**Background**

Plants that fill cement, feed and fertiliser into sacks stack them on pallets by hand. They need a four-axis palletizing robot arm with a sack gripper, which lifts sacks off a roller conveyor and lays them flat on pallets around it. The maker is a machine builder with its own iron foundry. It expects to sell 300 a year, as a middle-priced product.

**Goals**

- Carry 180 kg at the tool flange, gripper included, at a reach of 3.1 m.
- Turn at least 300° about the base. The three main axes reach 90°/s or more, and the flange 250°/s.
- Keep the load level in every position, also when power fails.
- Return to a taught place within ±0.5 mm.
- Grip sacks of up to 50 kg, about 750 x 450 x 150 mm, from a conveyor with 50 mm rollers at 80 mm pitch. A power failure must not drop the sack.
- If an axis runs into its end at full load and speed, no main part may break. The fitter must be able to put the stop right with hand tools.

**Constraints**

- The robot with its gripper weighs no more than 1,600 kg. A fork truck with tines of 125 x 45 mm must be able to carry it.
- It bolts to the floor with M24 anchors, within 1,200 x 1,100 mm.
- Tools fit a flange to ISO 9409-1-160-6-M10.
- A separate cabinet on three-phase 380 V feeds it, and the plant has air at 6 bar. Power and air for the gripper must reach the flange.
- It works indoors in abrasive dust.
- The volume pays for foundry patterns and drilling jigs, but not for steel dies or press tools. A foundry pattern must serve for years without changes.

---

**Holding 180 kg at arm's length**

I start with the shoulder, because it decides the rest. I set its axis 400 mm ahead of the waist and 750 mm above the floor. The arms are 1,200 and 1,300 mm long, and the flange lies 250 mm beyond the wrist pivot. The elbow opens to 162.5°, so shoulder and wrist pivot come 2,471 mm apart. Reach is 400 + 2,471 + 250 = 3,121 mm.

At that reach the load alone asks 180 x 9.81 x 2.47 = 4.4 kN m of the shoulder. With the arms I estimate about 10 kN m. A 6.7 kW motor of 32 N m on a 192.75:1 cycloidal reducer gives 32 x 192.75 x 0.8 = 4.9 kN m continuously, so the arm needs balancing.

A counterweight 0.8 m behind the axis would need some 850 kg to give 6.7 kN m, which breaks the mass limit. I use a spring balancer. Three nested springs sit in a 273 mm steel can on trunnions 680 mm behind the shoulder, and their rod pulls on a pin about 256 mm from the axis. With the arm upright the pull passes almost through the axis and gives hardly any torque. At 85° forward it is 28 kN on a 240 mm lever, or 6.7 kN m. That leaves about 3.5 kN m for the drive at full reach and 3.7 kN m at worst going forward.

The elbow could be driven by a push rod from the base. That would take 86 kg of motor and reducer off the elbow, or 1.0 kN m off the shoulder. It would also add a rod, a rocker and more bearings where the balancer and a levelling rod already run. I put the drive on the elbow axis and let the springs carry it. The load asks 180 x 9.81 x 1.3 = 2.3 kN m there, and with the upper arm about 3.5 of the 4.9 kN m. Shoulder and elbow then share motor, reducer, seals and screws.

The waist uses the same motor. A spur stage of 26 and 126 teeth leads to a hollow 37.34:1 reducer, so cables can rise through the middle. The total is 181:1, which gives 4.6 kN m rated and 12.25 peak. I estimate 7 kJ in the arm at 105°/s, which means 4,200 kg m². A ramp of 0.9 s then takes 8.5 kN m. The reducer's own bearings carry the robot, with an estimated tilting moment of 25 kN m against 34.3 allowed.

The flange has a 1.3 kW motor and 76:1 in all. Turning 180 kg with a 0.3 m radius of gyration up to 300°/s in 0.2 s takes 16.2 x 26.2 = 424 N m, and the drive is rated for 490.

**Keeping the sack level**

A driven wrist would have to hold 180 x 9.81 x 0.25 = 441 N m at rest. A second flange drive would have almost nothing left, and levelness would hang on its brake. I use two parallelograms instead. A rear rod ties a bell crank at the elbow to a fixed horn on the turntable, and a front rod ties the wrist to the crank. Crank and rods weigh an estimated 104 kg, which I accept.

The crank's legs point 30° above level to the rear and 32° above level to the front. The rear linkage therefore stays 20° from its dead centre with the arm 40° back. The front one stays 12° away with the upper arm 20° above level. There the payload pulls 441 / (0.40 x sin 11.7°) = 5.4 kN in the front rod. The rod lies 38 mm from the crank's face, so its 45 mm pin bends at 23 MPa. Each end of both levelling rods turns on two opposed tapered roller bearings, set free of play and closed by lip seals or caps.

**Iron, aluminium and plate**

Base, turntable, horn, both arms, crank and rods are sand-cast in ductile iron. Welded boxes would save the patterns, but each would need fixtures, long seams and stress relief, 300 times a year. Cores make the arms hollow, with walls of 10 mm below and 8 mm above. Castings have 1.5° of draft and 4 to 6 mm of stock on machined faces. The wrist is cast in aluminium A356, since iron would weigh 2.6 times as much at the far end.

The pivot pins are turned from 42CrMo4 and ground. Gears are of the same steel, hobbed. The balancer is a weldment, bored and honed after stress relief. Cable brackets are cut from plate and bent, with holes drilled in jigs. Two plate fork brackets stand on the turntable's outer cheek.

**What gives way first**

Each end stop has a polyurethane face, which should hold the drive until it trips. Behind it is steel that is meant to yield. At shoulder and elbow these are turned cups of 34 mm outside and 27 inside. Their wall squashes at about 335 mm² x 345 MPa = 116 kN, and over 33 mm takes 3.8 kJ. Two meet the shoulder's estimated 4.6 kJ, and one the elbow's 2.3. A lighter cup on the crank guards the upper arm's rise. Each is renewed with one M8 screw.

At the waist a 60 mm pin bends in a well in the base. Its plastic moment is 60³/6 x 335 = 12.1 kN m, and 30° of bend takes 6.3 kJ before the steel hardens. One M12 screw holds it.

**Lifting sacks off rollers**

Suction cups leak on dusty woven sacks. I use two combs of eleven 12 mm fingers at 80 mm pitch, which pass between the rollers. A 63 mm cylinder closes each comb with 3,117 mm² x 0.6 MPa = 1.87 kN. Two guided cylinders press a plate on the sack. The valves are bistable and have check valves at their inlet, so a power failure leaves the combs shut.

**Cables, assembly and service**

Motor wires, encoder and signal cables and two air hoses rise through an 88 mm bore in the waist. There 580 mm of loose bundle takes 165° of twist, or 285° a metre. A mast grips it on the axis. Beyond that it follows the arm in a conduit, and a rotary union with a slip ring feeds the gripper.

The turntable is built upside down with its reducer, and the base is bolted on. Horn, shoulder drive, lower arm, upper arm, wrist, balancer and linkage follow, then cables and gripper. Diamond pins clock the reducers, because two round fits would fight each other. Four screws release any motor with its gear. The brakes sit in the motors, so the arm must first be secured against falling, and against the springs' pull. With the lower arm 20° back and the upper arm 17.5° below level, a 16 mm pin passes both links at the shoulder, and another at the elbow. Each locks its joint both ways. The pins are of tempered 42CrMo4, 150 mm long, and are to come with the robot, though the parts list lacks them yet. With the gripper empty the elbow asks about 2.0 kN m, which is 11 kN at the pin, 183 mm from the axis. This acts 16 mm from the lower arm's face and bends the pin at 440 MPa, where the steel yields at 750. A 10 mm pin like the waist's mastering pin would see 1,800. The shoulder's pin carries less, since the arm nearly balances there and the springs pull with 13 kN on a 106 mm lever, or 1.4 kN m. If a drive dies in another pose, tackle must hold the arm both ways until the pins are in.

**Against the brief**

- 180 kg at 3.1 m: met at 3,121 mm by the continuous torques. Lifting full load with all axes in 0.9 s ramps takes an estimated 12.0 of the shoulder's 12.25 kN m, so I have the controller forbid shorter ramps. That margin of 2% is a guess, and at 105°/s the lift asks 27 kW of the motor, so the ramp must be set anew from weighed links and the motor's torque curve before release.
- Turn and speeds: met, with 330°, then 105, 105 and 110°/s, and 300°/s at the flange. Lifting full load at full reach and 105°/s asks 3.5 x 1.83 / 0.8 = 8.0 kW of the shoulder's 6.7 kW motor, and about as much of the elbow's, so they can do that only in short moves.
- Level without power: met by the linkage. How exactly is to be tested.
- ±0.5 mm: to be tested.
- Sacks: met for weight, since gripper and sack come to about 112 kg. The open fingertips stand over 600 mm apart. Grip on real sacks, also without power, is to be tested.
- End stops: missed in part. Those at the waist, at the shoulder, for the closing elbow and for the rising upper arm are sized, and to be tested. Whether lugs, castings and reducer bearings bear up to 280 kN from a pair of cups has yet to be calculated. The waist pin relies on hardening for its last tenth, or on bending to 33° in a well that slopes 36°. The opening elbow has no stop of its own, and runs on until the upper arm's rise is caught. With the lower arm 85° forward that is at 90 + 85 + 20 = 195° between the arms, 15° past straight, and no part stands in the way. With the lower arm far forward, only the controller keeps the upper arm within 120° below level. A yielding stop is needed there before release. A post on the crank, like the one for the rise, would stand where the lower arm swings through. Which part carries the stop, at what radius and with what cup has still to be worked out, and the model lacks it. The flange has no stop, and its slip ring lets it turn on.
- Mass: I carry 1,280 kg as the design figure. Adding up the links gives nearer 1,455 kg. Both lie below 1,600, but the second by only 9% on estimates. The castings must be summed from the model before patterns are made, and the first robot must be weighed.
- Fork truck: met for the tines' size with the arm folded back, by two ways of 140 x 52 mm through the base. Whether the centre of gravity then lies between them is still open, and must be worked out.
- Floor space: met, at 1,040 x about 980 mm over the sockets. Six 25 mm holes take the M24 anchors.
- Tool flange, supply and air: the flange is met, by six M10 threads on a 160 mm circle. Air and 24 V reach it by two 6 x 4 mm hoses and eight slip rings. What the 400 V motors give on 380 V must be asked of their maker.
- Dust: sealed at every bearing of the arm, to be tested. The gripper's bronze trunnion bushes lie open and need seals.
- Price: not costed, which must be done before release. Patterns and jigs suffice, without dies or press tools. To serve for years, the patterns must wait for the elbow's missing stop, which may change a casting.

Two more trade-offs remain. With an empty gripper the springs are too strong by up to an estimated 2.2 kN m, which the shoulder must hold down. Several bearings and pins need shims picked by hand, which costs skilled time on every robot.

design.py (build123d, millimetres) builds the pieces and their assembly, and ends with product, the parts list, where each made piece names the folder of its shop programs. Part 1 of 5:

FILE: design.py
"""Four-axis palletizing robot, 180 kg at 3.1 m, with a spring balancer and a sack gripper.

Arm castings are drawn in the side view: X to the rear, Y up, Z out to the robot's left.
"""
import math
from collections import defaultdict, namedtuple
from functools import cache

from build123d import *


# ---- Axes and pose
SHOULDER_AT = (-400, 750)
LOWER_LENGTH, UPPER_LENGTH = 1200, 1300
REAR_LEG, FRONT_LEG = (530, 305), (-340, 210)  # short sides of the two parallelograms
FLANGE_X, FLANGE_Y = -250, -160  # tool face from the wrist pivot
LEAN, DROOP = 20, 17.5  # lower arm back from upright, upper arm below level
REAR_PLANE, FRONT_PLANE = 230, 208  # rear rod and balancer, front rod: left of the waist axis
WAIST_RANGE, SHOULDER_RANGE, ELBOW_RANGE, FLANGE_RANGE = 165, (-40, 85), (-30, 110), 300

# ---- Shop allowances
DRAFT, STOCK, LEAD_IN = 1.5, 4, 0.8
WIDE_BORE, WIDE_STOCK = 400, 6  # wider cored bores take more stock
SLIP, PRESS, SEAT, PUSH = 0.04, 0.06, 0.015, 0.01  # off a sliding shaft; on a pressed shaft; on a k5 journal; off a journal whose ring is pushed on and set
PILOT = 0.025  # off the h7 spigots of reducers and motors, whose seats are H7
PITCH = {3: 0.5, 4: 0.7, 5: 0.8, 6: 1, 8: 1.25, 10: 1.5, 12: 1.75, 16: 2, 20: 2.5, 24: 3}
CLEAR = {3: 3.4, 4: 4.5, 5: 5.5, 6: 6.6, 8: 9, 10: 11, 12: 13.5, 16: 17.5}
SINK = {5: 10, 6: 11, 8: 15, 10: 18, 12: 20, 16: 26}
CAP_HEAD = {3: (5.5, 2.5), 4: (7, 3), 5: (8.5, 4), 6: (10, 5), 8: (13, 6), 10: (16, 8), 12: (18, 10), 16: (24, 14), 20: (30, 17)}  # ISO 4762: head, key
SUNK_HEAD = 17.9  # ISO 10642 M8
SIDES = {"+X": (1, 0, 0), "-X": (-1, 0, 0), "+Y": (0, 1, 0), "-Y": (0, -1, 0), "+Z": (0, 0, 1), "-Z": (0, 0, -1)}
BACKLASH, CORD, GROOVE = 0.12, 3, 2.35  # off each gear's teeth; O-rings and the depth of their grooves
STANDING, HANGING = (Align.CENTER, Align.CENTER, Align.MIN), (Align.CENTER, Align.CENTER, Align.MAX)

Round = namedtuple("Round", "r z radius")  # a rounded corner of a turned section
Hub = namedtuple("Hub", "x y r")  # an outline wraps round it
Bore = namedtuple("Bore", "side at steps face", defaults=[0])  # steps: (diameter, depth); face: the diameter that is faced
Holes = namedtuple("Holes", "side spots d depth kind sink pitch cone", defaults=["drill", None, 0, 0])  # drill, tap or ream; sink: (diameter, height) over the spot; cone: a countersink's diameter
Pad = namedtuple("Pad", "side low high")  # a faced pad: two corners of the stock that comes off
Keyway = namedtuple("Keyway", "side start end wide deep")  # along Z: the middles of its round ends, on its floor

# ---- Motors and reducers: frames, rims and ratings to the catalogue, the reducers' other sizes assumed
Motor = namedtuple("Motor", "square corner flange length spigot circle screw shaft shaft_length key")
MAIN_MOTOR = Motor(180, 232, 20, 320, 114.3, 200, 12, 35, 79, (10, 8, 50))
WRIST_MOTOR = Motor(130, 165, 12, 225, 110, 145, 8, 22, 55, (6, 6, 32))
Reducer = namedtuple("Reducer", "rim body carrier length case_end rim_from rim_to rim_circle rim_screws carrier_circle carrier_screws bore seal")  # heights from the output face; screws: count, size, and on the rim the first one's angle
WAIST_REDUCER = Reducer(520, 460, 390, 125, 98, 40, 78, 492, (24, 12, 0), 290, (12, 16), 138, 190)
ARM_REDUCER = Reducer(325, 284, 253, 137, 137, 30, 68, 305, (16, 12, 0), 200, (12, 16), 42, 150)
WRIST_REDUCER = Reducer(222, 182, 150, 68, 68, 16, 40, 204, (8, 8, 22.5), 122, (6, 10), 66, 88)
Stage = namedtuple("Stage", "module pinion wheel width low journal hub circle screw tube ratio drop")  # the spur stage before a hollow reducer; drop: the pinion's end from the motor's flange
WAIST_STAGE = Stage(2.5, 26, 126, 22, 132, 120, 166, 146, 8, 100, 37.34, 88)
WRIST_STAGE = Stage(2, 30, 70, 16, 84, 65, 98, 84, 6, 48, 32.54, 59)
ARM_RATIO = 192.75
SHAFT_SHOULDER, END_WASHER_T = 5, 6  # a motor shaft's shoulder stands out from the flange; the washer that clamps a pinion to it
SEAL_DEPTH = {"Waist": 36, "Wrist": 22}  # from the mouth of the sleeve's bearing seat
GALLERY = 2  # a recess under each carrier gathers the spent grease for its outlet
WAIST_OFFSET, WRIST_OFFSET = (s.module * (s.pinion + s.wheel) / 2 for s in (WAIST_STAGE, WRIST_STAGE))

# ---- Bearings and lip seals: bore, outside, width
ROD_BEARING, ROD_SEAL = (40, 68, 19), (50, 68, 8)
CRANK_BEARING, ROOT_BEARING, CRANK_SEAL = (60, 95, 23), (70, 110, 25), (80, 110, 10)
PIVOT_BEARING, PIVOT_SEAL = (50, 80, 20), (56, 80, 8)
WAIST_BEARING, WAIST_SEAL = (120, 150, 16), (100, 125, 12)
WRIST_BEARING, WRIST_SEAL = (65, 85, 10), (48, 62, 8)
ROLLER_BEARING, INPUT_SEAL = (35, 55, 20), (55, 72, 8)
SWIVEL_BEARING, SWIVEL_BALL = (35, 55, 25), (47, 20)  # GE 35; its sphere, and the width of its outer ring
EYE_R, EYE_HALF, EYE_RIB, CAP_CIRCLE = 51, 35, 6, 84  # rod eyes
HOUSING_FIT = 0.03  # P7: off the seat of a bearing's outer ring

# ---- Base
BASE_TOP, BASE_FOOT, BASE_WALL, BASE_DECK = 293, 24, 10, 12
BASE_PLAN = [(390, -190, 50), (390, 190, 50), (190, 390, 50), (-190, 390, 50), (-390, 190, 50), (-390, -190, 50), (-190, -390, 50), (190, -390, 50)]
BASE_SPREAD = 70  # the walls' slope over the height
FOOT_PLAN = [(520, -90, 60), (520, 90, 60), (435, 415, 50), (230, 475, 60), (-230, 475, 60), (-435, 415, 50), (-520, 90, 60), (-520, -90, 60), (-435, -415, 50), (-230, -475, 60), (230, -475, 60), (435, -415, 50)]
ANCHORS = [(487, 0), (385, 378), (-385, 378), (-487, 0), (-385, -378), (385, -378)]  # for M24
FORK_SLOT, FORK_WAYS = (140, 52, 180), (-290, 290)  # wide, high, height of its middle; two straight ways through the base take a truck's tines, with the arm folded back
BOX_HALF, BOX_FACE, BOX_MIDDLE, BOX_OPENING = 205, 466, 145, (340, 180)  # connector box
BOX_BACK, BOX_WALL, BOX_FLOOR, GROMMET_HOLE = 262, 8, 40, 56
BOX_ROOM = [(-100, BOX_BACK, 10), (100, BOX_BACK, 10), (BOX_HALF - 12, 340, 10), (BOX_HALF - 12, BOX_FACE - 20, 10), (12 - BOX_HALF, BOX_FACE - 20, 10), (12 - BOX_HALF, 340, 10)]
BASE_EARTH = (152, 442, 217)  # the bare seat of the base's earth screw, inside the box
FORK_ROOF = FORK_SLOT[2] + FORK_SLOT[1] / 2
BASE_RIB, BASE_RIB_T = [(165, 259), (176, FORK_ROOF, 16), (398, FORK_ROOF, 12), (398, 150, 60), (462, 12), (540, 12), (540, 300), (165, 300)], 14  # eight knees from the reducer's seat over the fork ways to the foot
GASKET_T, GASKET_GAP = 1.5, 1.2  # free, and squeezed
PANEL, PANEL_T, SHEET_T = (400, 240), 6.35, 3.04
PANEL_SCREWS = [(x, y) for x in (-187, 0, 187) for y in (-107, 0, 107) if x or y]
WAIST_FACE = 292  # the waist reducer's output face
TUBE_FLANGE, TUBE_CIRCLE = 138, 126  # of the cable tube, whose bare seat earths it

# ---- Turntable, horn and balancer
RIM_R, RIM_LOW, RIM_HIGH, DRUM_R, DECK, PEDESTAL = 295, 347, 408, 232, 466, 510
HOUSING_R, HOUSING_RIM, MOTOR_FACE, OUTPUT_FACE = 177, 120, -90, 133  # shoulder and elbow
SUPPORT = [(-540, 660, 20), (-440, 470, 60), (-270, 385, 20), (-215, 385, 20), (-215, 462, 10), (-120, 462, 16), (-235, 790, 20)]
SUPPORT_POCKETS = [[(-517, 650, 10), (-425, 474, 16), (-323, 474, 10), (-323, 650, 10)], [(-307, 474, 10), (-235, 474, 10), (-235, 680, 10), (-307, 680, 10)], [(-219, 490, 10), (-146, 490, 10), (-198, 640, 8), (-219, 640, 8)], [(-460, 370, 10), (-190, 370, 10), (-190, 454, 10), (-460, 454, 10)]]
SUPPORT_ROOM = [(-487, 594, 8), (-429, 482, 40), (-288, 412, 10), (-246, 412, 10), (-246, 486, 10), (-146, 486, 10), (-212, 674, 10), (-234, 674, 10), (-296, 590, 150), (-400, 566, 150)]  # a closed box against the balancer's twist
SUPPORT_LEFT, SUPPORT_RIGHT, SUPPORT_RIBS, SUPPORT_WALL = 70, -74, -104, 12
SUPPORT_PRINT, CONDUIT_WINDOW, WINDOW_R, WINDOW_BORE = (-270, 540), (-400, 530), 28, 64
DECK_CLAMP, MOTOR_CLAMP = (-227, 570), (190, 815)  # on the support's rib and on the inner cheek
LEDGE = [(-100, 205, 10), (-385, 100, 30), (-385, -20, 30), (-100, -205, 10)]
STRUT, STRUT_T = [(-200, 462, 10), (150, 462, 10), (190, 825, 10), (-250, 825, 10), (-250, 690, 10), (-205, 680, 10), (-140, 490, 10)], 14  # the wall between the inner cheek and the shoulder
CHEEK_CLAMP, CHEEK_BOX = 103, (45, 426, 280, 80)
TRUNNION, CHEEK_TOP, CHEEK_GAP, CHEEK_T = (280, 750), 878, 170, 30
CHEEK_HEAD = [Hub(*TRUNNION, 90), (305, 842, 10), (305, CHEEK_TOP + 12, 8), (154, CHEEK_TOP + 12, 8)]
NEAR_CHEEK = [(-110, 375, 20), (195, 375, 20), (200, 480, 120), *CHEEK_HEAD, (138, 790, 200), (-110, 590, 60)]
FAR_CHEEK = [(102, 460, 8), (216, 460, 8), (236, 540, 100), *CHEEK_HEAD, (138, 790, 200)]
CHEEK_POCKET = [(-86, 486, 12), (176, 486, 12), (196, 560, 12), (196, 690, 30), (140, 754, 16), (46, 680, 12), (46, 560, 12), (-6, 560, 12), (-6, 638, 8), (-86, 574, 20)]  # in the outer cheek, toward the balancer
CHEEK_POCKET_DEPTH = 16
FORK_BRACKET = [(100, 0), (160, 0), (160, 16), (125, 16, 7), (125, 92), (64, 92), (64, 74), (100, 74, 7)]
FORK_AT, FORK_LEG, FORK_DEPTH = (132, 546), 112, 25.4
HORN_AT = (SHOULDER_AT[0] + REAR_LEG[0], SHOULDER_AT[1] + REAR_LEG[1])
HORN_LEG = [(152, CHEEK_TOP - 8, 12), (310, CHEEK_TOP - 8, 12), (308, 948, 80), (276, 994, 20), (110, 994, 14), (124, 945, 60), (150, 902, 30)]
HORN_LUG = [(118, 978, 10), (272, 978, 10), Hub(*HORN_AT, 58)]
HORN_HALF, HORN_GAP, HORN_ARCH, HORN_SCREWS, HORN_DOWEL = 68, 40, 966, (180, 256), 218
CAN_D, CAN_WALL, CAN_BORE, CAN_FRONT, CAN_REAR = 273, 8, 257.8, -360, 405  # cold-drawn tube, honed after welding
HEAD_T, CAN_CAP, BALANCER_ROD, PISTON_T = 25, 15, 40, 16
PISTON_AT = 765  # from the rod's pin
SPRINGS = {"Outer": (246, 24, 11, 900, "right"), "Inner": (186, 18, 14.75, 950, "left"), "Core": (130, 13, 20.25, 920, "right")}  # outside, wire, coils, free length, hand: 13 to 28 kN together
SPRING_STEP, CAN_PLAY = 5, 0.3  # from one spring's seat to the next; off whatever enters the tube
HEAD_STEPS, PISTON_VENTS = (0, 1, 3), (72, 4, 16)  # the step of the head that each spring sits on; air holes: circle, count, size
SPRING_GUIDE = (146, 3, 300)  # outside, wall, length: it keeps the springs straight and apart
LINER, WIPER, EYE_THREAD, JACK_THREAD = (40, 44, 30), (40, 50, 5), (27, 2), (36, 1.5)

# ---- Lower arm
LOWER_FAR, LOWER_PLATE, LOWER_NEAR, LOWER_PARTING, LOWER_WALL = 125, 175, 315, 150, 10
ROD_PIN = (20, -255)
LOWER_SIDE = [Hub(0, 0, 153), (-134, -138, 30), (-88, -180, 90), (-40, -232, 60), Hub(*ROD_PIN, 51), (150, -182, 330), (480, -102, 1200), (900, -126, 1500), Hub(LOWER_LENGTH, 0, 160), (560, 143, 3000)]
LOWER_STEP = [(790, -135, 30), (790, -260, 30), (1420, -260, 30), (1420, 220, 30), (1044, 220, 30), (1044, -16, 16), (925, -86, 400)]  # clears the crank
LOWER_ROOM = [(-124, -130, 16), (-68, -183, 16), (100, -183, 200), (480, -91, 1200), (800, -109, 200), (920, -73, 300), (1031, -8, 25), (1031, 141, 25), (560, 131, 3000), (64, 139, 14), (143, 59, 130), (143, -59, 130), (59, -143, 130), (-59, -143, 100), (-128, -74, 14)]
LUG_RIB, LUG_RIB_T = [(-200, LOWER_FAR), (170, LOWER_FAR), (170, 160), (50, 196, 60), (-50, 196, 60), (-200, 160)], 16  # it crosses the hollow under the shoulder's stop lug
RECESS_R, RECESS_BOSS, RECESS_TOP, FORK_HALF = 132, 56, 200, 27
CORE_HOLES, CORE_HOLE_D = [(380, 15), (845, 15)], 70
LOWER_CLAMPS, LOWER_CLAMP_TURNS = [(254, 8), (816, 27)], (0, 10)
TOP_PRINT = (20, 44)  # the core's upper prints leave a slot under each conduit clamp

# ---- End stops and mastering holes. At rated load, speed and reach each stop yields, and is then renewed
OVERRUN = 1  # degrees past the controller's limit
STOP_PIN, STOP_PIN_AT, STOP_PIN_TOP, PIN_SLEEVE = 60, (0, -340), 368, (76, 50)  # the waist's 7 kJ bend it by some 30 degrees, at 90 to 125 kN; its sleeve: outside, length
PIN_SOCKET, PIN_BOSS, PIN_PLAY, PIN_SCREW, PIN_WELL, PIN_BEND = (120, 200), (112, 104), 0.3, 168, 68, 36  # the socket's foot and mouth; the well's width and slope
NOSE_LOW, NOSE_R = 335, 366  # the turntable's nose, which meets the pin
NOSE_HALF = -STOP_PIN_AT[1] * math.sin(math.radians(180 - WAIST_RANGE - OVERRUN)) - PIN_SLEEVE[0] / 2
CUPS = {"Crush cup": 34, "Light crush cup": 31}  # outside: they fold at 80 to 140 kN and at 32 to 55 kN, over 33 mm and more
CUP_BORE, CUP_LENGTH, CUP_FLOOR, BUFFER_T, CUP_Z, LUG_END = 27, 54, 4, 6, 103, 86
STOP_R, STOP_FACE, LUG_T = 215, 43, 60  # the elbow's single cups, for 2.3 kJ at most: radius, and the buffer's face off the radial line; each cup's lug
SHOULDER_CUPS, SHOULDER_FACE = (201, 245), LUG_T / 2 + CUP_LENGTH + BUFFER_T  # a pair takes the shoulder's 4.6 kJ going forward, and a pair its 2.1 kJ going back, short of the horn
Lug = namedtuple("Lug", "y cups")  # its middle, and the cups' places along X on each of its faces
ELBOW_LUG_Y = STOP_FACE - SHOULDER_FACE
SHOULDER_LUG = Lug(0, {"-Y": SHOULDER_CUPS, "+Y": SHOULDER_CUPS})
ELBOW_LUG, CRANK_LUG = Lug(ELBOW_LUG_Y, {"+Y": [LOWER_LENGTH - STOP_R]}), Lug(ELBOW_LUG_Y, {"+Y": [STOP_R]})
STOP_LUG = [(30, SHOULDER_FACE, 5), (SHOULDER_CUPS[1] + 21, SHOULDER_FACE, 4), (SHOULDER_CUPS[1] + 21, 120, 12), (74, 222, 12), (30, 160, 5)]
STOP_LUG_FOOT = 40
RAISED, CRANK_STOP = 20, 144  # the upper arm's limit above level, short of the front rod's dead centre at 32; where the crank's lug stands
CRANK_WEB = [(40, -50, 4), (STOP_R, ELBOW_LUG_Y - 31, 4), (STOP_R, ELBOW_LUG_Y + 31, 4), (52, 36, 4)]  # from the hub to that lug's post
ZERO_PIN, LOCK_PIN, ZERO_WAIST, ZERO_SHOULDER, ZERO_ELBOW = 10, 16, (200, 200), (118, -170), (-120, 138.5)  # one pin passes both links in the pose as drawn; on base and lower arm. At shoulder and elbow it also locks the joint while a motor is off
ZERO_GAUGE, ZERO_FLANGE, ZERO_WRIST = 6, 12, 74  # a gauge with two pins enters tool flange and wrist body at these heights

# ---- Upper arm
UPPER_HALF, UPPER_WALL, UPPER_EYE, PIVOT_SEAT = 80, 8, 66, 52
UPPER_SIDE = [(-1305, -52, 16), (-1215, -32, 300), (-900, -12, 3000), (-400, -20, 900), (-90, -140, 20), (-40, 166, 20), (-500, 148, 4000), (-1080, 106, 1500), (-1305, 60, 16)]
UPPER_ROOM = [(-1220, -22, 14), (-900, -4, 3000), (-400, -12, 900), (-152, -104, 10), (-186, -42, 150), (-186, 58, 150), (-110, 154, 10), (-500, 140, 4000), (-1080, 98, 1500), (-1220, 68, 14)]
ARM_WINDOWS, ARM_WINDOW, ARM_COVER, COVER_T = [(-450, 62), (-930, 50)], (140, 50), (190, 90), 7.94
COVER_SCREWS = [(x, y) for x in (-84, 84) for y in (-32, 32)]

# ---- Crank and rods
CRANK_FAR, CRANK_NEAR, CRANK_HUB_END, CRANK_HUB_FACE, CRANK_PARTING = 268, 305, 200, 311, 276
CRANK_JOG = REAR_PLANE - FRONT_PLANE
CRANK_SIDE = [Hub(0, 0, 74), (270, 140, 900), Hub(*REAR_LEG, 51), (100, 175, 1000), Hub(*FRONT_LEG, 46), (-190, 85, 500)]
CRANK_PAD = [Hub(0, 0, 67), (150, 40, 4), (86, 34, 22), Hub(0, 0, 88), (-86, 34, 22), (-138, 40, 4)]
CRANK_POCKET = [(-20, 100, 14), (120, 60, 14), (255, 160, 700), (420, 265, 8), (100, 158, 400), (-40, 172, 12)]
REAR_ROD_SIDE = [(0, -46, 12), (600, -215, 800), (LOWER_LENGTH, -46, 12), (LOWER_LENGTH, 36, 12), (600, -122, 1200), (0, 36, 12)]
REAR_ROD_PANEL = [(160, -77, 10), (440, -156, 600), (552, -171, 10), (552, -90, 10), (400, -80, 900), (175, -24, 10)]
FRONT_ROD_SIDE = [(-UPPER_LENGTH, -47, 16), (-1170, -34, 400), (-130, -34, 400), (0, -47, 16), (0, 47, 16), (-130, 34, 400), (-1170, 34, 400), (-UPPER_LENGTH, 47, 16)]
ROD_HALF = 24
STUB_FACE, STUB_FLANGE, STUB_CIRCLE = 178, 140, 112

# ---- Wrist
WRIST_HALF, LUG_IN, LUG_R, TUB_LOW, TUB_WALL, TUB_LEAN, TUB_X = 170, 86, 55, -64, 10, 8, -267
WRIST_SIDE = [(-520, TUB_LOW, 20), (-40, TUB_LOW, 60), (0, -52, 16), (0, 30, 16), (-130, 135, 300), (-300, 200, 100), (-520, 200, 20)]
WRIST_FRAME = [(-345, -12, 20), (-10, -12, 12), (14, 30, 12), (-160, 178, 500), (-335, 250, 12), (-380, 190, 12)]
WRIST_WINDOW = [(-288, 26, 45), (-78, 26, 26), (-190, 142, 300), (-312, 204, 18)]
FRAME_T, GEAR_TOP, WRIST_PAD, TOOL_FLANGE_T = 36, -6, 5, 22
WRIST_CLAMP = (-215, 5)

# ---- Pins, caps, clamps and brackets
PIN_SEAT, PIN_FLANGE, PIN_CIRCLE, TRUNNION_FLANGE, TRUNNION_CIRCLE = 45, 70, 53, 90, 69
DOWEL, DIAMOND = (10, 24), (9.95, 2, 30, 10.02)  # across, long; a diamond pin: over its lands, their width, its flanks' angle, its p6 shank
HUB_CAP, HUB_CAP_CIRCLE, CAP_T, FORK_SCREWS = 126, 112, 8, (36, 72)
Nut = namedtuple("Nut", "d outside width pitch washer tab keyway")  # DIN 981; its DIN 5406 washer's thickness and inner tab; the keyway is a stock cutter wide
ROD_NUT, CRANK_NUT, TAB_DEPTH = Nut(35, 52, 8, 1.5, 1.25, 6, 6.35), Nut(55, 75, 11, 2, 1.5, 8, 9.525), 2.5  # KM7 and MB7, KM11 and MB11
ROD_PIN_NECK, STUB_NECK, RELIEF = 59, 109, 4  # where each journal ends, and the groove before its thread
ROD_PIN_END, STUB_END = 73, 128
JOURNAL_FLANGE, JOURNAL_SHIM, PULLER = 10, 0.46, 12  # the shim is picked to take up the width of the wrist's fork; the thread that draws a pin out
JOURNAL_NOSE, TIE_SHIM = 47, (35, 45, 0.5)  # the wrist's journals meet in the arm's eye, on a DIN 988 ring that is picked to set the bearings
JOURNAL_END = WRIST_HALF + JOURNAL_SHIM - TIE_SHIM[2] / 2
TIE_SCREW, TIE_SEAT, TIE_SPIGOT = 16, 10, 6  # the screw that draws them together, the seat of its head, and the spigot that centres them
WRIST_PIN_FLANGE, WRIST_PIN_T, WRIST_PIN_CIRCLE = 86, 10, 69  # sunk in the wrist, behind the front rod's eye
TRUNNION_SHIM = 0.91  # picked for each pin, so that its shoulder just meets the ring and the rod lies in its fork
BOSS_R, CAN_BOSS, SWIVEL_AT, BALL_R, BALL_HALF, NECK = 45, 162, 150.5, 45, 24, 56
STAY_AT, STAY_BOSS = 170, (36, 14)  # under the can: a stay screws in here while the rod is unpinned
BREATHER_AT = -290  # far ahead of the piston's track
CLAMP_RISE, CLAMP_EARS, CLAMP_FOOT = 30, 34, 13
CLAMP_BORES = {"Conduit clamp": 42, "Small conduit clamp": 28, "Mast clamp": 36, "Deck clamp": 32, "Bundle clamp": 26, "Hose clamp": 14, "Cable clamp": 13}
WINDOW_BUNDLE = 32  # the bore of the grommet in the support
ELBOW_CLAMP, ELBOW_CLAMP_TURN = (-262, 78), -30
BRACKET_T, BRACKET_R, BRACKET_W = 6.35, 7, 90
MAST_PATH = [(-100, PEDESTAL), (-54, PEDESTAL), (-CLAMP_RISE, 720), (-CLAMP_RISE, 800)]
MAST_SCREWS, MAST_CLAMP, FRAME_EARTH = [(-85, y) for y in (-25, 25)], 780, 75
STRAIN_PATH = [(0, 48), (0, 0), (190, 0)]
STRAIN_AT, STRAIN_SCREWS, STRAIN_CLAMP = (-44, 86), [(32, y) for y in (-25, 25)], 172
PLUG_PATH, PLUG_W = [(-42, 0), (0, 0), (0, 236)], 40  # carries a clamp behind the elbow motor's plug
PLUG_AT, PLUG_SCREWS, PLUG_CLAMP = (-300, -30), [(-30, y) for y in (-11, 11)], 192
ARCH_X, ARCH_FOOT, ARCH_SCREWS, ARCH_CLAMP, ARCH_TURN = -210, (60, 65), [(209, x) for x in (-17, 17)], 116, -12
ARCH_PATH = [(CRANK_NEAR + 2, 197), (CRANK_NEAR + 2, 300), (165, 300), (165, 385), (90, 385)]

# ---- Connector plate and encoder board
SOCKETS = {"Motor": (135, 0, 103), "Encoder": (60, 0, 103), "Signal": (-15, -15, 70)}  # x, y, screw pitch: sizes 16B and 6B
SOCKET_KINDS = {"Motor": "Power", "Encoder": "Large", "Signal": "Small"}
AIR_INLETS, EARTH_AT, EARTH_WASHER, EARTH_BAR = [(-66, -55), (-66, 5)], (90, 74), (6.4, 11, 0.7), (110, 12, 10)
EARTH_BAR_SCREWS, EARTH_BAR_PITCH = (-48, 48), 10
BOARD_AT, BOARD, BOARD_T, STANDOFF = (-128, -15), (66, 130), 1.6, 18
LID, LID_SCREWS = (92, 166), [(x, y) for x in (-38, 38) for y in (-76, 76)]
BOARD_HOLES, CELL_ROWS, HOLDER_PEGS = [(x, y) for x in (-28, 28) for y in (-60, 60)], (30, 7), 17

# ---- Tool flange, ISO 9409-1-160-6-M10
TOOL_D, TOOL_PILOT, TOOL_CIRCLE = 200, 100, 160

# ---- Rotary union on the wrist tube, from the tool face
UNION_R, UNION_LOW, UNION_SEAT, UNION_TOP, UNION_PIN = 30, 157, 172, 262, 44

# ---- Gripper, from the tool face
MOUNT, BEAM, BEAM_MITRE = (300, 200, 20), (25, 470, 100), 30
BEAM_X, BEAM_LOW = (MOUNT[0] - BEAM[0]) / 2, -MOUNT[2] - BEAM[2]
BEAM_SCREWS, RAIL, RAIL_AT = (-80, 0, 80), 20, (180, -106)
PILLOW_HEIGHT, PILLOW_PITCH, PILLOW_FOOT, COMB_SHAFT = 33.3, 95, 14, 20  # UCP204
COMB_Y, COMB_Z, COMB_SLANT, COMB_SWING = 165, BEAM_LOW - PILLOW_HEIGHT, 30, 56
LEVER_X, LEVER_T, LEVER_ARM = 195, 12.7, 80
BAR_D, BAR_LENGTH, UPPER_BAR, BAR_PITCH = 25, 860, (40, -57), 66
LOWER_BAR = (UPPER_BAR[0] + BAR_PITCH * math.sin(math.radians(COMB_SLANT)), UPPER_BAR[1] - BAR_PITCH * math.cos(math.radians(COMB_SLANT)))
LEVER_PIN = (LEVER_ARM * math.sin(math.radians(COMB_SWING / 2)), LEVER_ARM * math.cos(math.radians(COMB_SWING / 2)))
FINGERS, FINGER_PITCH, FINGER_D, FINGER_BEND = 11, 80, 12, 30
FINGER_TOP, FINGER_PIN = BAR_D / 2 + 1, 4  # a finger's end from the guide bar's axis, where a spring pin crosses both
FINGER_PATH = [(122, 40), (46, 45), (90, 35), (138, 0)]  # straight, then bend
CYLINDER_Y, CYLINDER_D, CYLINDER_STROKE = 140, 72, 75
YOKE, YOKE_SCREWS, YOKE_DOWELS = (125, 90, 10, 54), (-8, 8), (-19, 19)  # angle: legs, wall, length
PRESS_TOP, PRESS_FACE, PRESS_STROKE, PRESS_X = -24, -228, 150, 104
PRESS_SCREWS = [(y, z) for y in (-22, 22) for z in (-60, -100)]
PRESS_PLATE, PRESS_BEND = (520, 190, 28), 4
VALVE_AT, VALVE_SCREWS, HOSE_CLAMP = (62, -112), (-32, 45), (-56, -84)


# ---------------------------------------------------------------- Modelling helpers
def outline(corners, grow=0.0):
    """A face through corners (x, y, radius) and round hubs, anticlockwise, grown all round."""
    count = len(corners)
    spots = [Vector(c[0], c[1]) for c in corners]
    wraps = [c.r if isinstance(c, Hub) else 0 for c in corners]
    normals = []
    for k in range(count):
        step = spots[(k + 1) % count] - spots[k]
        lean = math.degrees(math.asin((wraps[(k + 1) % count] - wraps[k]) / step.length))
        normals.append(step.normalized().rotate(Axis.Z, -90 - lean))
    arcs = []
    for k, corner in enumerate(corners):
        before, after = normals[k - 1], normals[k]
        turn = math.degrees(math.atan2(before.cross(after).Z, before.dot(after)))
        if isinstance(corner, Hub):
            centre, radius, turn = spots[k], corner.r, turn % 360
        else:
            radius = math.copysign(corner[2] if len(corner) > 2 else 0, turn)
            centre = spots[k] - (before + after) * (radius / (1 + before.dot(after)))
        arcs.append([centre + before.rotate(Axis.Z, turn * part) * (radius + grow) for part in (0, 0.5, 1)])
    edges = []
    for arc, following in zip(arcs, arcs[1:] + arcs[:1]):
        if (arc[2] - arc[0]).length > 1e-6:
            edges.append(Edge.make_three_point_arc(*arc))
        edges.append(Edge.make_line(arc[2], following[0]))
    return Face(Wire(edges))


def oblong(x, y, wide, high, radius):
    """The corners of a rounded rectangle about (x, y)."""
    return [(x + a * wide / 2, y + b * high / 2, radius) for a, b in ((-1, -1), (1, -1), (1, 1), (-1, 1))]


def slab(corners, low, high, parting, edge=0, grow=0.0):
    """An outline cast from low to high: widest toward the parting, drafted from it, its edges rounded."""
    widest = min(max(parting, low), high)
    with BuildPart() as part:
        loft([Pos(Z=z) * outline(corners, grow - abs(z - widest) * math.tan(math.radians(DRAFT))) for z in sorted({low, widest, high})], ruled=True)
        if edge:
            fillet([e for z in (low, high) if z != widest for e in edges_at(part, z)], edge)
    return part.part


def edges_at(part, z):
    return [e for e in part.edges() if all(abs((e @ t).Z - z) < 1e-4 for t in (0, 0.4, 1))]


def turned(section):
    """A body of revolution about Z from its half section (r, z, corner radius)."""
    with BuildPart() as part:
        revolve(Plane.XZ * outline(section), Axis.Z)
    return part.part


def eased(section):
    """A half section, anticlockwise, with a chamfer on each outer corner: 0.5, or the corner's third size."""
    out = []
    for before, corner, after in zip(section[-1:] + section, section, section[1:] + section[:1]):
        a, b, c = (Vector(p[0], p[1]) for p in (before, corner, after))
        size = corner[2] if len(corner) > 2 else 0.5
        if isinstance(corner, Round):
            out.append(corner)
        elif b.X and size and (b - a).cross(c - b).Z > 0:
            out += [tuple(b + (other - b).normalized() * size)[:2] for other in (a, c)]
        else:
            out.append(corner[:2])
    return out


def lathe_piece(section, features=None):
    with BuildPart() as part:
        revolve(Plane.XZ * outline(section), Axis.Z)
        machine(features or {})
    return part.part


def boss(radius, foot, top, edge=2):
    """A drafted round boss along Z."""
    return turned([(0, foot), (radius + abs(top - foot) * math.tan(math.radians(DRAFT)), foot), (radius, top, edge), (0, top)])


def barrel(radius, low, high, edge=2):
    """A round boss through the parting at z = 0, drafted both ways."""
    slope = math.tan(math.radians(DRAFT))
    return turned([(0, low), (radius + low * slope, low, edge), (radius, 0), (radius - high * slope, high, edge), (0, high)])


def tube(bore, outside, low, high):
    return turned([(bore / 2, low), (outside / 2, low), (outside / 2, high), (bore / 2, high)])


def prism(plane, corners, low, high):
    """An outline on a plane, extruded from low to high along its normal."""
    with BuildPart() as part:
        extrude(plane.offset(low) * outline(corners), high - low, dir=plane.z_dir)
    return part.part


def facing(side, at):
    """The place of a face at a point, its Z toward that side."""
    return Plane(at, x_dir=(0, 1, 0) if side[1] == "X" else (1, 0, 0), z_dir=SIDES[side]).location


def circle_of(side, at, diameter, count, start=0.0):
    """The points of a bolt circle."""
    return [tuple((facing(side, at) * Rot(Z=start + 360 * k / count) * Pos(diameter / 2)).position) for k in range(count)]


def clamp_ears(at, turn):
    return circle_of("+Z", at, 2 * CLAMP_EARS, 2, 90 + turn)


def seat_for(bearing):
    return bearing[1] - HOUSING_FIT


def has_lead_in(bore, d):
    """A step is chamfered unless it lies behind a narrow shoulder."""
    return not any(0 < wider - d < 13 for wider, _ in bore.steps)


def bore_section(bore):
    """Half section of a stepped bore below its face."""
    section, top = [(0, 3 * STOCK)], 0
    if bore.face:
        section += [(bore.face / 2, 3 * STOCK), (bore.face / 2, 0)]
    else:
        section += [(bore.steps[0][0] / 2 + LEAD_IN, 3 * STOCK)]
    for d, depth in bore.steps:
        section += [(d / 2 + LEAD_IN, -top), (d / 2, -top - LEAD_IN)] if has_lead_in(bore, d) else [(d / 2, -top)]
        section.append((d / 2, -depth))
        top = depth
    return section + [(0, -top)]


def hole_section(holes):
    """Half section of a hole: its counterbore, its thread at the major diameter, the tap drill and its point."""
    r, depth = holes.d / 2, holes.depth
    section = [(0, holes.sink[1]), (holes.sink[0] / 2, holes.sink[1]), (holes.sink[0] / 2, 0), (r, 0)] if holes.sink else [(0, 1), (r, 1)]
    if holes.cone:
        section = [(0, 1), (holes.cone / 2, 1), (holes.cone / 2, 0), (r, r - holes.cone / 2)]
    if holes.kind == "tap":
        pitch = holes.pitch or PITCH[holes.d]
        section += [(r, -depth), (r - pitch / 2, -depth)]
        r, depth = r - pitch / 2, depth + 3 * pitch
    return section + [(r, -depth), (0, -depth - r * math.tan(math.radians(20)) * (holes.d <= 25))]


def machined(feature):
    """What the machining of a faced pad, a keyway, a bore or a set of holes takes away."""
    if isinstance(feature, Pad):
        return [Solid.make_box(*(Vector(feature.high) - Vector(feature.low)), Plane(feature.low))]
    if isinstance(feature, Keyway):
        start, end = Vector(feature.start), Vector(feature.end)
        return [prism(Plane(start, x_dir=end - start, z_dir=SIDES[feature.side]), [Hub(0, 0, feature.wide / 2), Hub((end - start).length, 0, feature.wide / 2)], 0, feature.deep + 1)]
    if isinstance(feature, Bore):
        return [facing(feature.side, feature.at) * turned(bore_section(feature))]
    hole = turned(hole_section(feature))
    return [facing(feature.side, spot) * hole for spot in feature.spots]


def machine(features):
    """Cuts the features from the part that is being built: pads and keyways, then bores, then holes."""
    for kind in (Pad, Keyway, Bore, Holes):
        if solids := [solid for feature in features.values() if isinstance(feature, kind) for solid in machined(feature)]:
            add(solids, mode=Mode.SUBTRACT, clean=False)


def flat_pad(side, x, y, z, wide, high):
    """A pad that is faced from +Z or -Z down to z."""
    low, top = sorted((z, z + SIDES[side][2] * (STOCK + 1)))
    return Pad(side, (x - wide / 2, y - high / 2, low), (x + wide / 2, y + high / 2, top))


# ---------------------------------------------------------------- Castings
UPRIGHT = facing("+Y", (0, 0, 0))  # stands a turned shape up in the side view


def frustum(inset, low, high):
    """The base's eight-sided body between two heights."""
    with BuildPart() as part:
        loft([Pos(Z=z) * outline(BASE_PLAN, BASE_SPREAD * (1 - z / BASE_TOP) - inset) for z in (low, high)], ruled=True)
        fillet(edges_at(part, high), 10)
    return part.part


def base_openings():
    """Both fork ways, hand slots in three walls, and the way into the connector box."""
    wide, high, middle = FORK_SLOT
    slot = prism(Plane.YZ, oblong(0, middle, wide, high, 10), 394, 450)
    ways = [prism(Plane.XZ, oblong(x, middle, wide, high, 10), -450, 450) for x in FORK_WAYS]
    return [*ways, *(Rot(Z=a) * slot for a in (0, 180, 270)), prism(Plane.XZ, oblong(0, BOX_MIDDLE, *BOX_OPENING, 15), -BOX_FACE - 20, 30 - BOX_FACE)]


def base_outside():
    with BuildPart() as part:
        add(slab(FOOT_PLAN, -STOCK, BASE_FOOT, -STOCK, 5))
        add(frustum(0, 10, BASE_TOP))
        add(slab(oblong(0, BOX_FACE - 59, 2 * BOX_HALF + 14, 140, 8), -STOCK, 2 * BOX_MIDDLE - 16, -STOCK, 0))
        add(boss(WAIST_REDUCER.carrier / 2 + 17, BASE_TOP - 5, WAIST_FACE + 8 + STOCK))
    return part.part


GROMMET = facing("+Y", (STRAIN_AT[0], BOX_BACK, BOX_MIDDLE - STRAIN_AT[1] + BRACKET_T + CLAMP_RISE))


def box_room():
    """The inside of the connector box, which is walled off from the hollow of the base."""
    under, front = BASE_TOP - BASE_DECK, BOX_FACE - 10
    with BuildPart() as part:
        add(prism(Plane.XY, BOX_ROOM, BOX_FLOOR, under))
        add(prism(Plane.YZ, [(375, 255), (front, 255), (front, BASE_TOP), (350, BASE_TOP)], -BOX_HALF, BOX_HALF), mode=Mode.SUBTRACT)
    return part.part


def stop_well(wall, low, high):
    """The wedge of room that the waist's stop pin bends in, or its walls; its ends stand behind the bent pin."""
    long = lambda z: PIN_WELL + 2 * (z - PIN_SOCKET[1]) * math.tan(math.radians(PIN_BEND))
    with BuildPart() as part:
        loft([Pos(Z=z) * outline(oblong(*STOP_PIN_AT, long(z) + 2.5 * wall, PIN_WELL + 2 * wall, 12 + wall)) for z in (low, high)], ruled=True)
    return part.part


def stop_socket():
    """The stop pin's socket, and the well and web that tie it to the deck."""
    (x, y), (low, mouth) = STOP_PIN_AT, PIN_SOCKET
    with BuildPart() as part:
        add(prism(Plane.XY, oblong(x, y, *PIN_BOSS, 34), low, mouth))
        add(stop_well(BASE_WALL, mouth - 14, BASE_TOP))
        add(prism(Plane.XZ, [(x - 50, low + 6), (x + 50, low + 6), (x + 142, 225), (x + 142, BASE_TOP), (x - 142, BASE_TOP), (x - 142, 225)], -y - BASE_RIB_T / 2, -y + BASE_RIB_T / 2))
        add(prism(Plane.XY, oblong(x, y - 60, 80, 50, 4), FORK_ROOF + 6, BASE_TOP))
    return part.part


@cache
def base_casting():
    under, (x, y, z) = BASE_TOP - BASE_DECK, BASE_EARTH
    with BuildPart() as room:
        add(frustum(BASE_WALL, -2 * STOCK, under))
        add(turned([(0, WAIST_FACE - 34), (190, WAIST_FACE - 34, 20), (240, under + 1), (0, under + 1)]), mode=Mode.SUBTRACT)
        add(stop_socket(), mode=Mode.SUBTRACT)
        with PolarLocations(0, 8, 22.5):
            add(prism(Plane.XZ, BASE_RIB, -BASE_RIB_T / 2, BASE_RIB_T / 2), mode=Mode.SUBTRACT)
        extrude(Pos(Z=BOX_FLOOR - BOX_WALL) * outline(BOX_ROOM, BOX_WALL), BASE_TOP, dir=(0, 0, 1), mode=Mode.SUBTRACT)
    with BuildPart() as part:
        add(base_outside())
        add([room.part, box_room(), stop_well(0, PIN_SOCKET[1], BASE_TOP + 1)], mode=Mode.SUBTRACT)
        add([*base_openings(), GROMMET * turned(rod(GROMMET_HOLE, -BOX_WALL - 1, 1, 0))], mode=Mode.SUBTRACT)
        add(prism(Plane.XZ, oblong(x + 18, z + 16, 58, 54, 10), -y - 2, 16 - y))  # the earth screw's boss
    return part.part


def carrier_dowel(drive, place=Pos()):
    """The diamond pin that clocks a link on a carrier, midway between two screws."""
    return tuple((place * Rot(Z=15 + 180 / drive.carrier_screws[0]) * Pos(drive.carrier_circle / 2)).position)


def base_features():
    drive, seat = WAIST_REDUCER, WAIST_FACE - 30
    return {
        "foot": Pad("-Z", (-530, -500, -STOCK - 1), (530, 500, 0)),
        "screw seat": Bore("-Z", (0, 0, seat), [(WAIST_STAGE.tube + 12, GROOVE)], drive.carrier_circle + 32),
        "tube screws": Holes("-Z", circle_of("+Z", (0, 0, seat), TUBE_CIRCLE, 4, 45), 5, 11, "tap"),
        "carrier screws": Holes("-Z", circle_of("+Z", (0, 0, seat), drive.carrier_circle, drive.carrier_screws[0], 15), CLEAR[16], 36),
        "carrier seat": Bore("+Z", (0, 0, WAIST_FACE + 8), [(drive.carrier, 8), (drive.seal - 10, 8 + GALLERY), (WAIST_STAGE.tube + 4, 40)], drive.carrier + 44),
        "carrier dowel": Holes("+Z", [carrier_dowel(drive, Pos(Z=WAIST_FACE) * Rot(Z=180))], 10, 14, "ream"),
        "grease outlet": Holes("-Z", [(82, 0, seat)], 10, 12, "tap", pitch=1),
        "grease way": Holes("-Z", [(82, 0, seat)], 8, 36),
        "mastering hole": Holes("+Z", [(*ZERO_WAIST, BASE_TOP)], ZERO_PIN, BASE_DECK + 3, "ream"),
        "anchors": Holes("-Z", [(x, y, 0) for x, y in ANCHORS], 25, BASE_FOOT + 1),
        **{f"anchor seat {k}": Bore("+Z", (x, y, BASE_FOOT - 2), [], 48) for k, (x, y) in enumerate(ANCHORS, 1)},
        "stop socket": Bore("-Z", (*STOP_PIN_AT, PIN_SOCKET[0]), [(STOP_PIN + PIN_PLAY, PIN_SOCKET[1] - PIN_SOCKET[0] + 1)]),
        "earth screw": Holes("+Y", [BASE_EARTH], 6, 9, "tap", (SINK[16], 3)),
        "box face": Pad("+Y", (-BOX_HALF - 12, BOX_FACE, -12), (BOX_HALF + 12, BOX_FACE + 12, 2 * BOX_MIDDLE - 10)),
        "panel screws": Holes("+Y", [(x, BOX_FACE, BOX_MIDDLE + z) for x, z in PANEL_SCREWS], 6, 12, "tap"),
    }


def stop_socket_hole():
    """The screw that keeps the stop pin is reached through the left hand slot."""
    x, y = STOP_PIN_AT
    return {"pin screw": Holes("-Y", [(x, y - PIN_BOSS[1] / 2, PIN_SCREW)], CLEAR[12], PIN_BOSS[1] / 2 - 20)}


def make_base():
    with BuildPart() as part:
        add(base_casting())
        machine(base_features() | stop_socket_hole())
    return part.part


def housing_room():
    """The cored gear room of shoulder and elbow, with faceted corners."""
    seat, lip = ARM_REDUCER.body / 2 - STOCK, ARM_REDUCER.rim / 2 - STOCK
    return turned([(0, -55), (113, -55), (117, -58), (121, -69), (125, -72), (153, -72), (159, -69), (162, -63), (162, 3), (158, 10), (seat, 24), (seat, 69), (lip, 69), (lip, 130), (0, 130)])


def housing_features(x, y):
    """Seats and threads for the reducer and the motor of shoulder and elbow."""
    drive, motor, step = ARM_REDUCER, MAIN_MOTOR, OUTPUT_FACE - ARM_REDUCER.rim_to
    return {
        "reducer seat": Bore("+Z", (x, y, HOUSING_RIM), [(drive.rim + 3, HOUSING_RIM - step), (drive.body, 102)], 2 * HOUSING_R + 4),
        "reducer screws": Holes("+Z", circle_of("+Z", (x, y, step), drive.rim_circle, drive.rim_screws[0]), 12, 25, "tap"),
        "motor seat": Bore("-Z", (x, y, MOTOR_FACE), [(motor.spigot, 6), (INPUT_SEAL[1], 20), (60, 37)], 256),
        "motor screws": Holes("-Z", circle_of("-Z", (x, y, MOTOR_FACE), motor.circle, 4, 45), motor.screw, 23, "tap"),
        "grease ports": Holes("-Z", circle_of("-Z", (x, y, MOTOR_FACE + 6), 284, 2, 90), 10, 16, "tap", (18, 3), 1),
    }


def stop_lugs(low, high, edge, grow):
    """The buttresses on the shoulder's housing that the buffers meet past each limit."""
    return [Rot(Z=90 + limit + way * OVERRUN) * slab([(x, way * y, r) for x, y, r in STOP_LUG][::way], low, high, 0, edge, grow) for limit, way in zip(SHOULDER_RANGE, (-1, 1))]


def lug_between(first, second, inner, outer):
    """The corners of a lug whose two faces stop a buffer at the first angle and one at the second."""
    corner = lambda angle, r, way: (*tuple(Vector(math.sqrt(r ** 2 - STOP_FACE ** 2), way * STOP_FACE).rotate(Axis.Z, angle + way * OVERRUN))[:2], 4)
    return [corner(first, inner, 1), corner(first, outer, 1), corner(second, outer, -1), corner(second, inner, -1)]


def lug_plan(lug, margin, stock=0):
    """The corners of a lug that carries crush cups."""
    first, last = lug.cups["+Y"][0], lug.cups["+Y"][-1]
    low, high = (lug.y + way * (LUG_T / 2 + stock * (side in lug.cups)) for way, side in ((-1, "-Y"), (1, "+Y")))
    return oblong((first + last) / 2, (low + high) / 2, last - first + 2 * margin, high - low, 4)


def lug_threads(lug):
    return {f"cup screws {cups[0]} {side}": Holes(side, [(x, lug.y + SIDES[side][1] * LUG_T / 2, CUP_Z) for x in cups], 8, 18, "tap") for side, cups in lug.cups.items()}


def lug_faces(lug):
    """The cups' seats, milled with the cutter's side."""
    spans = {side: sorted(lug.y + SIDES[side][1] * (LUG_T / 2 + off) for off in (0, 16)) for side in lug.cups}
    first, last = lug.cups["+Y"][0], lug.cups["+Y"][-1]
    return {f"cup seat {first} {side}": Pad("-Z", (first - 34, low, LUG_END - 1), (last + 34, high, LOWER_FAR - 3)) for side, (low, high) in spans.items()}


def turned_by(point, angle):
    return tuple(Vector(point).rotate(Axis.Z, angle))[:2]


def support_room():
    """The hollow of the shoulder's support, with the windows that its core hangs by."""
    with BuildPart() as part:
        add(slab(SUPPORT_ROOM, SUPPORT_RIGHT + SUPPORT_WALL, SUPPORT_LEFT - SUPPORT_WALL, 0, 4))
        add(Pos(CONDUIT_WINDOW) * barrel(WINDOW_R + 2, SUPPORT_RIBS - 20, HOUSING_RIM))
        add(Pos(SUPPORT_PRINT) * boss(WINDOW_R, 10, HOUSING_RIM))
    return part.part

@cache
def turntable_casting():
    near, far = REAR_PLANE + CHEEK_GAP, REAR_PLANE - CHEEK_GAP
    with BuildPart() as pedestal:
        add(prism(Plane(UPRIGHT), [(-92, -92, 60), (92, -92, 60), (95, 0), (88, WAIST_OFFSET + 95, 20), (-88, WAIST_OFFSET + 95, 20), (-95, 0)], 390, 540))
        add(slab(oblong(0, PEDESTAL - 62, 300, 148, 10), -300, 100, 0), mode=Mode.INTERSECT)
        add(slab(oblong(0, 440, 110, 104, 12), -290, -244, -290), mode=Mode.SUBTRACT)
        add(slab(oblong(0, PEDESTAL + 17, 300, 40, 5), 30, 100, 100), mode=Mode.SUBTRACT)  # cast low beside the wall, where no cutter reaches
    with BuildPart() as support:
        add(slab(SUPPORT, SUPPORT_RIBS, SUPPORT_LEFT, 0, 6))
        add([slab(pocket, SUPPORT_RIBS - 1, SUPPORT_RIGHT, SUPPORT_RIBS - 1, 6) for pocket in SUPPORT_POCKETS], mode=Mode.SUBTRACT)
    with BuildPart() as ledge:
        add(prism(Plane(UPRIGHT), LEDGE, 400, 500))
        add(slab(oblong(-250, DECK - 12, 400, 28, 10), -230, 230, 0), mode=Mode.INTERSECT)
    with BuildPart() as part:
        add(slab(NEAR_CHEEK, near, near + CHEEK_T, near + 10, 5))
        add(prism(Plane.XY, oblong(*CHEEK_BOX, 16), 100, near + 5))  # the box that carries the outer cheek
        add(prism(Plane.XY, oblong(*CHEEK_BOX[:2], CHEEK_BOX[2] - 28, CHEEK_BOX[3] - 28, 10), 90, near + 50), mode=Mode.SUBTRACT)
        add(slab(FAR_CHEEK, far - CHEEK_T, far, far - 25, 5))
        add(prism(Plane.XY, CHEEK_POCKET, near - 1, near + CHEEK_POCKET_DEPTH), mode=Mode.SUBTRACT)
        add(UPRIGHT * turned([(0, RIM_LOW), (RIM_R - 2, RIM_LOW), (RIM_R, RIM_LOW + 2), (RIM_R, RIM_HIGH - 6, 8), (DRUM_R, RIM_HIGH + 4, 8), (DRUM_R, DECK, 10), (0, DECK + 28)]))
        add([pedestal.part, ledge.part, support.part])
        add(slab(STRUT, SUPPORT_LEFT - STRUT_T, SUPPORT_LEFT, SUPPORT_LEFT - STRUT_T / 2, 3))
        with Locations(SHOULDER_AT):
            add(turned([(0, -HOUSING_RIM), (HOUSING_R - 3, -HOUSING_RIM, 4), (HOUSING_R, 0), (HOUSING_R - 3.5, HOUSING_RIM + STOCK), (0, HOUSING_RIM + STOCK)]))
            add(boss(158, -HOUSING_RIM - 1, MOTOR_FACE + 4, 4), mode=Mode.SUBTRACT)
            add(boss(122, MOTOR_FACE + 8, MOTOR_FACE - STOCK, 0))
            add(stop_lugs(STOP_LUG_FOOT, HOUSING_RIM - 1, 1.5, 1.5))
        add(slab(oblong(CONDUIT_WINDOW[0], CONDUIT_WINDOW[1] + 44, 100, 42, 6), 0, HOUSING_RIM - 1, 0))  # pad of the conduit clamp
        add(slab(oblong(*DECK_CLAMP, 30, 88, 6), SUPPORT_RIBS - 1 - STOCK, SUPPORT_RIGHT + 4, SUPPORT_RIGHT))  # pad of the clamp at the harness's branch
        add(support_room(), mode=Mode.SUBTRACT)
        add(Pos(SHOULDER_AT) * housing_room(), mode=Mode.SUBTRACT)
        with Locations((FORK_AT[0] - FORK_LEG, FORK_AT[1] + 52), (FORK_AT[0] + FORK_LEG, FORK_AT[1] + 52)):
            add(slab(oblong(0, 0, 30, 76, 6), near + 3, near + CHEEK_T + 2 + STOCK, near + 10))
        seat, step = WAIST_REDUCER.body / 2 - WIDE_STOCK, WAIST_FACE + WAIST_REDUCER.rim_to - STOCK
        skirt = [(RIM_R - 12, 340), (RIM_R - 12, 385), (RIM_R - 15, 390), (RIM_R - 26, 391), (RIM_R - 29, 386), (RIM_R - 29, step)]
        gear_room = [(seat, step), (seat, 394), (218, 399), (216, 405), (216, 441), (213, 449), (205, 453), (104, 464), (98, 461), (90, 448)]  # cored, with faceted corners
        add(UPRIGHT * turned([(0, 340), *skirt, *gear_room, (0, 448)]), mode=Mode.SUBTRACT)
        add(prism(Plane(UPRIGHT), oblong(0, 160, 110, 108, 14), 440, PEDESTAL - 20), mode=Mode.SUBTRACT)
        add(slab(oblong(0, (NOSE_LOW + RIM_HIGH) / 2 - 3, 2 * NOSE_HALF + 2, RIM_HIGH - NOSE_LOW - 6, 5), -NOSE_R, 20 - RIM_R, 0))
        add(prism(Plane(UPRIGHT), [(-84, 246), (84, 246), (90, 274), (40, 287), (-40, 287), (-90, 274)], step + STOCK + 2, 396))  # the nose's root
        add(UPRIGHT * Pos(ZERO_WAIST) * boss(10, 396, RIM_LOW))
    return part.part


def turntable_features():
    drive, motor, step = WAIST_REDUCER, MAIN_MOTOR, WAIST_FACE + WAIST_REDUCER.rim_to
    outer, inner = REAR_PLANE + CHEEK_GAP + CHEEK_T, REAR_PLANE - CHEEK_GAP - CHEEK_T
    middles = (outer - CHEEK_T / 2, inner + CHEEK_T / 2)
    x, y = CONDUIT_WINDOW[0], CONDUIT_WINDOW[1] + CLAMP_RISE
    zero = Vector(SHOULDER_AT) + turned_by(ZERO_SHOULDER, 90 - LEAN)
    return {
        **housing_features(*SHOULDER_AT),
        "waist seat": Bore("-Y", (0, step, 0), [(drive.body, drive.case_end - drive.rim_to + 3)], drive.rim + 16),
        "waist screws": Holes("-Y", circle_of("-Y", (0, step, 0), drive.rim_circle, drive.rim_screws[0]), 12, 25, "tap"),
        "sleeve bearing": Bore("-Y", (0, 452, 0), [(WAIST_BEARING[1] + SLIP / 2, 16), (WAIST_SEAL[1] + 13, 22), (WAIST_SEAL[1], SEAL_DEPTH["Waist"]), (WAIST_STAGE.tube + 4, 72)], 190),
        "clamp pad": Pad("-Y", (x - 60, y - 8, 86), (x + 60, y, HOUSING_RIM + 2)),
        "clamp screws": Holes("-Y", [(x + a, y, CHEEK_CLAMP) for a in (-CLAMP_EARS, CLAMP_EARS)], 6, 11, "tap"),
        "pedestal": Pad("+Y", (-98, PEDESTAL, -WAIST_OFFSET - 98), (98, PEDESTAL + 13, 32)),
        "pinion room": Bore("+Y", (0, PEDESTAL, -WAIST_OFFSET), [(motor.spigot, 6), (78, 92)]),
        "waist motor screws": Holes("+Y", circle_of("+Y", (0, PEDESTAL, -WAIST_OFFSET), motor.circle, 4, 45), motor.screw, 23, "tap"),
        "waist grease inlet": Holes("+Y", [(78, PEDESTAL, -72)], 10, 12, "tap", pitch=1),
        "waist grease way": Holes("+Y", [(78, PEDESTAL, -72)], 8, 54),
        "waist mastering hole": Holes("-Y", [(ZERO_WAIST[0], RIM_LOW, -ZERO_WAIST[1])], ZERO_PIN, 66, "ream"),
        "shoulder mastering hole": Holes("+Z", [(zero.X, zero.Y, HOUSING_RIM - 1)], LOCK_PIN, 54, "ream"),
        "way to it": Holes("-Z", [(zero.X, zero.Y, 0)], CLEAR[16], 68),
        "mast screws": Holes("+Y", [(a, PEDESTAL, z) for a, z in MAST_SCREWS], 8, 18, "tap"),
        "earth screw": Holes("+Y", [(FRAME_EARTH, PEDESTAL, 0)], 6, 10, "tap"),
        **{f"horn seat {k}": Pad("+Y", (140, CHEEK_TOP, z - 20), (320, CHEEK_TOP + 13, z + 20)) for k, z in enumerate(middles)},
        "horn screws": Holes("+Y", [(a, CHEEK_TOP, z) for z in middles for a in HORN_SCREWS], 12, 26, "tap"),
        "horn dowels": Holes("+Y", [(HORN_DOWEL, CHEEK_TOP, z) for z in middles], 10, 14, "ream"),
        "outer trunnion": Bore("+Z", (*TRUNNION, outer), [(TRUNNION_FLANGE + 1, 10), (PIN_SEAT, CHEEK_T + 1)]),
        "inner trunnion": Bore("-Z", (*TRUNNION, inner), [(TRUNNION_FLANGE + 1, 10), (PIN_SEAT, CHEEK_T + 1)]),
        "outer trunnion screws": Holes("+Z", circle_of("+Z", (*TRUNNION, outer - 10), TRUNNION_CIRCLE, 6), 8, CHEEK_T - 7, "tap"),
        "inner trunnion screws": Holes("-Z", circle_of("-Z", (*TRUNNION, inner + 10), TRUNNION_CIRCLE, 6), 8, CHEEK_T - 7, "tap"),
        "motor clamp screws": Holes("-Z", clamp_ears((*MOTOR_CLAMP, inner), 90), 6, 11, "tap"),
        "deck clamp pad": Bore("-Z", (*DECK_CLAMP, SUPPORT_RIBS - 1), [], 96),
        "deck clamp screws": Holes("-Z", clamp_ears((*DECK_CLAMP, SUPPORT_RIBS - 1), 0), 6, 11, "tap"),
        "grommet seat": Bore("-Z", (*CONDUIT_WINDOW, SUPPORT_RIGHT), [(WINDOW_BORE, SUPPORT_WALL + 1)]),
        **{f"fork pad {a}": flat_pad("+Z", FORK_AT[0] + a, FORK_AT[1] + 52, outer + 2, 34, 80) for a in (-FORK_LEG, FORK_LEG)},
        "fork screws": Holes("+Z", [(FORK_AT[0] + a, FORK_AT[1] + b, outer + 2) for a in (-FORK_LEG, FORK_LEG) for b in FORK_SCREWS], 10, 20, "tap"),
    }


def make_turntable():
    with BuildPart() as part:
        add(turntable_casting())
        machine(turntable_features())
    return part.part


@cache
def horn_casting():
    half = CHEEK_GAP + CHEEK_T
    with BuildPart() as part:
        add(slab(HORN_LEG, -half, half, 0, 5))
        loft([Plane(UPRIGHT).offset(y) * outline(oblong(x, 0, wide, long, 10)) for x, y, wide, long in ((194, 982, 136, 2 * half - 24), (186, 1002, 116, 2 * HORN_HALF + 20))], ruled=True)
        add(slab(HORN_LUG, -HORN_HALF, HORN_HALF, 0, 4))
        add(prism(Plane.ZY, oblong(0, HORN_ARCH - 100, 2 * CHEEK_GAP, 200, 45), -400, 0), mode=Mode.SUBTRACT)
        add(prism(Plane.ZY, oblong(0, HORN_AT[1] + 43, 2 * HORN_GAP, 200, 5), -400, 0), mode=Mode.SUBTRACT)
    return part.part


def horn_features():
    middles = (-CHEEK_GAP - CHEEK_T / 2, CHEEK_GAP + CHEEK_T / 2)
    return {
        **{f"foot {k}": Pad("-Y", (140, CHEEK_TOP - 6, z - 22), (320, CHEEK_TOP, z + 22)) for k, z in enumerate(middles)},
        "dowels": Holes("-Y", [(HORN_DOWEL, CHEEK_TOP, z) for z in middles], 10, 14, "ream"),
        "screws": Holes("+Y", [(x, CHEEK_TOP + 48, z) for z in middles for x in HORN_SCREWS], CLEAR[12], 30, sink=(SINK[12], 72)),
        "screw ends": Holes("-Y", [(x, CHEEK_TOP, z) for z in middles for x in HORN_SCREWS], CLEAR[12], 20),
        "pin": Bore("-Z", (*HORN_AT, -HORN_HALF), [(TRUNNION_FLANGE + 1, 3)]),
        "pin bore": Holes("-Z", [(*HORN_AT, 3 - HORN_HALF)], ROD_SEAL[0], 2 * HORN_HALF, "ream"),
        "pin screws": Holes("-Z", circle_of("-Z", (*HORN_AT, 3 - HORN_HALF), TRUNNION_CIRCLE, 6), 8, 18, "tap"),
    }


def make_horn():
    with BuildPart() as part:
        add(horn_casting())
        machine(horn_features())
    return part.part


def lower_arm_room():
    with BuildPart() as part:
        add(slab(LOWER_ROOM, LOWER_FAR + LOWER_WALL, LOWER_NEAR - LOWER_WALL, LOWER_PARTING, 8))
        add([slab(oblong(x, y, *TOP_PRINT, 9), LOWER_NEAR - 20, LOWER_NEAR + 25, 0) for x, y in LOWER_CLAMPS])
        add([slab(lug_plan(lug, 22), LOWER_FAR, LOWER_FAR + 22, 0, grow=24) for lug in (SHOULDER_LUG, ELBOW_LUG)], mode=Mode.SUBTRACT)  # roots of the stop lugs
        add(prism(Plane.YZ, LUG_RIB, SHOULDER_CUPS[1] - LUG_RIB_T / 2, SHOULDER_CUPS[1] + LUG_RIB_T / 2), mode=Mode.SUBTRACT)
        add(Pos(ZERO_SHOULDER) * boss(18, LOWER_FAR, LOWER_FAR + 24), mode=Mode.SUBTRACT)
    return part.part
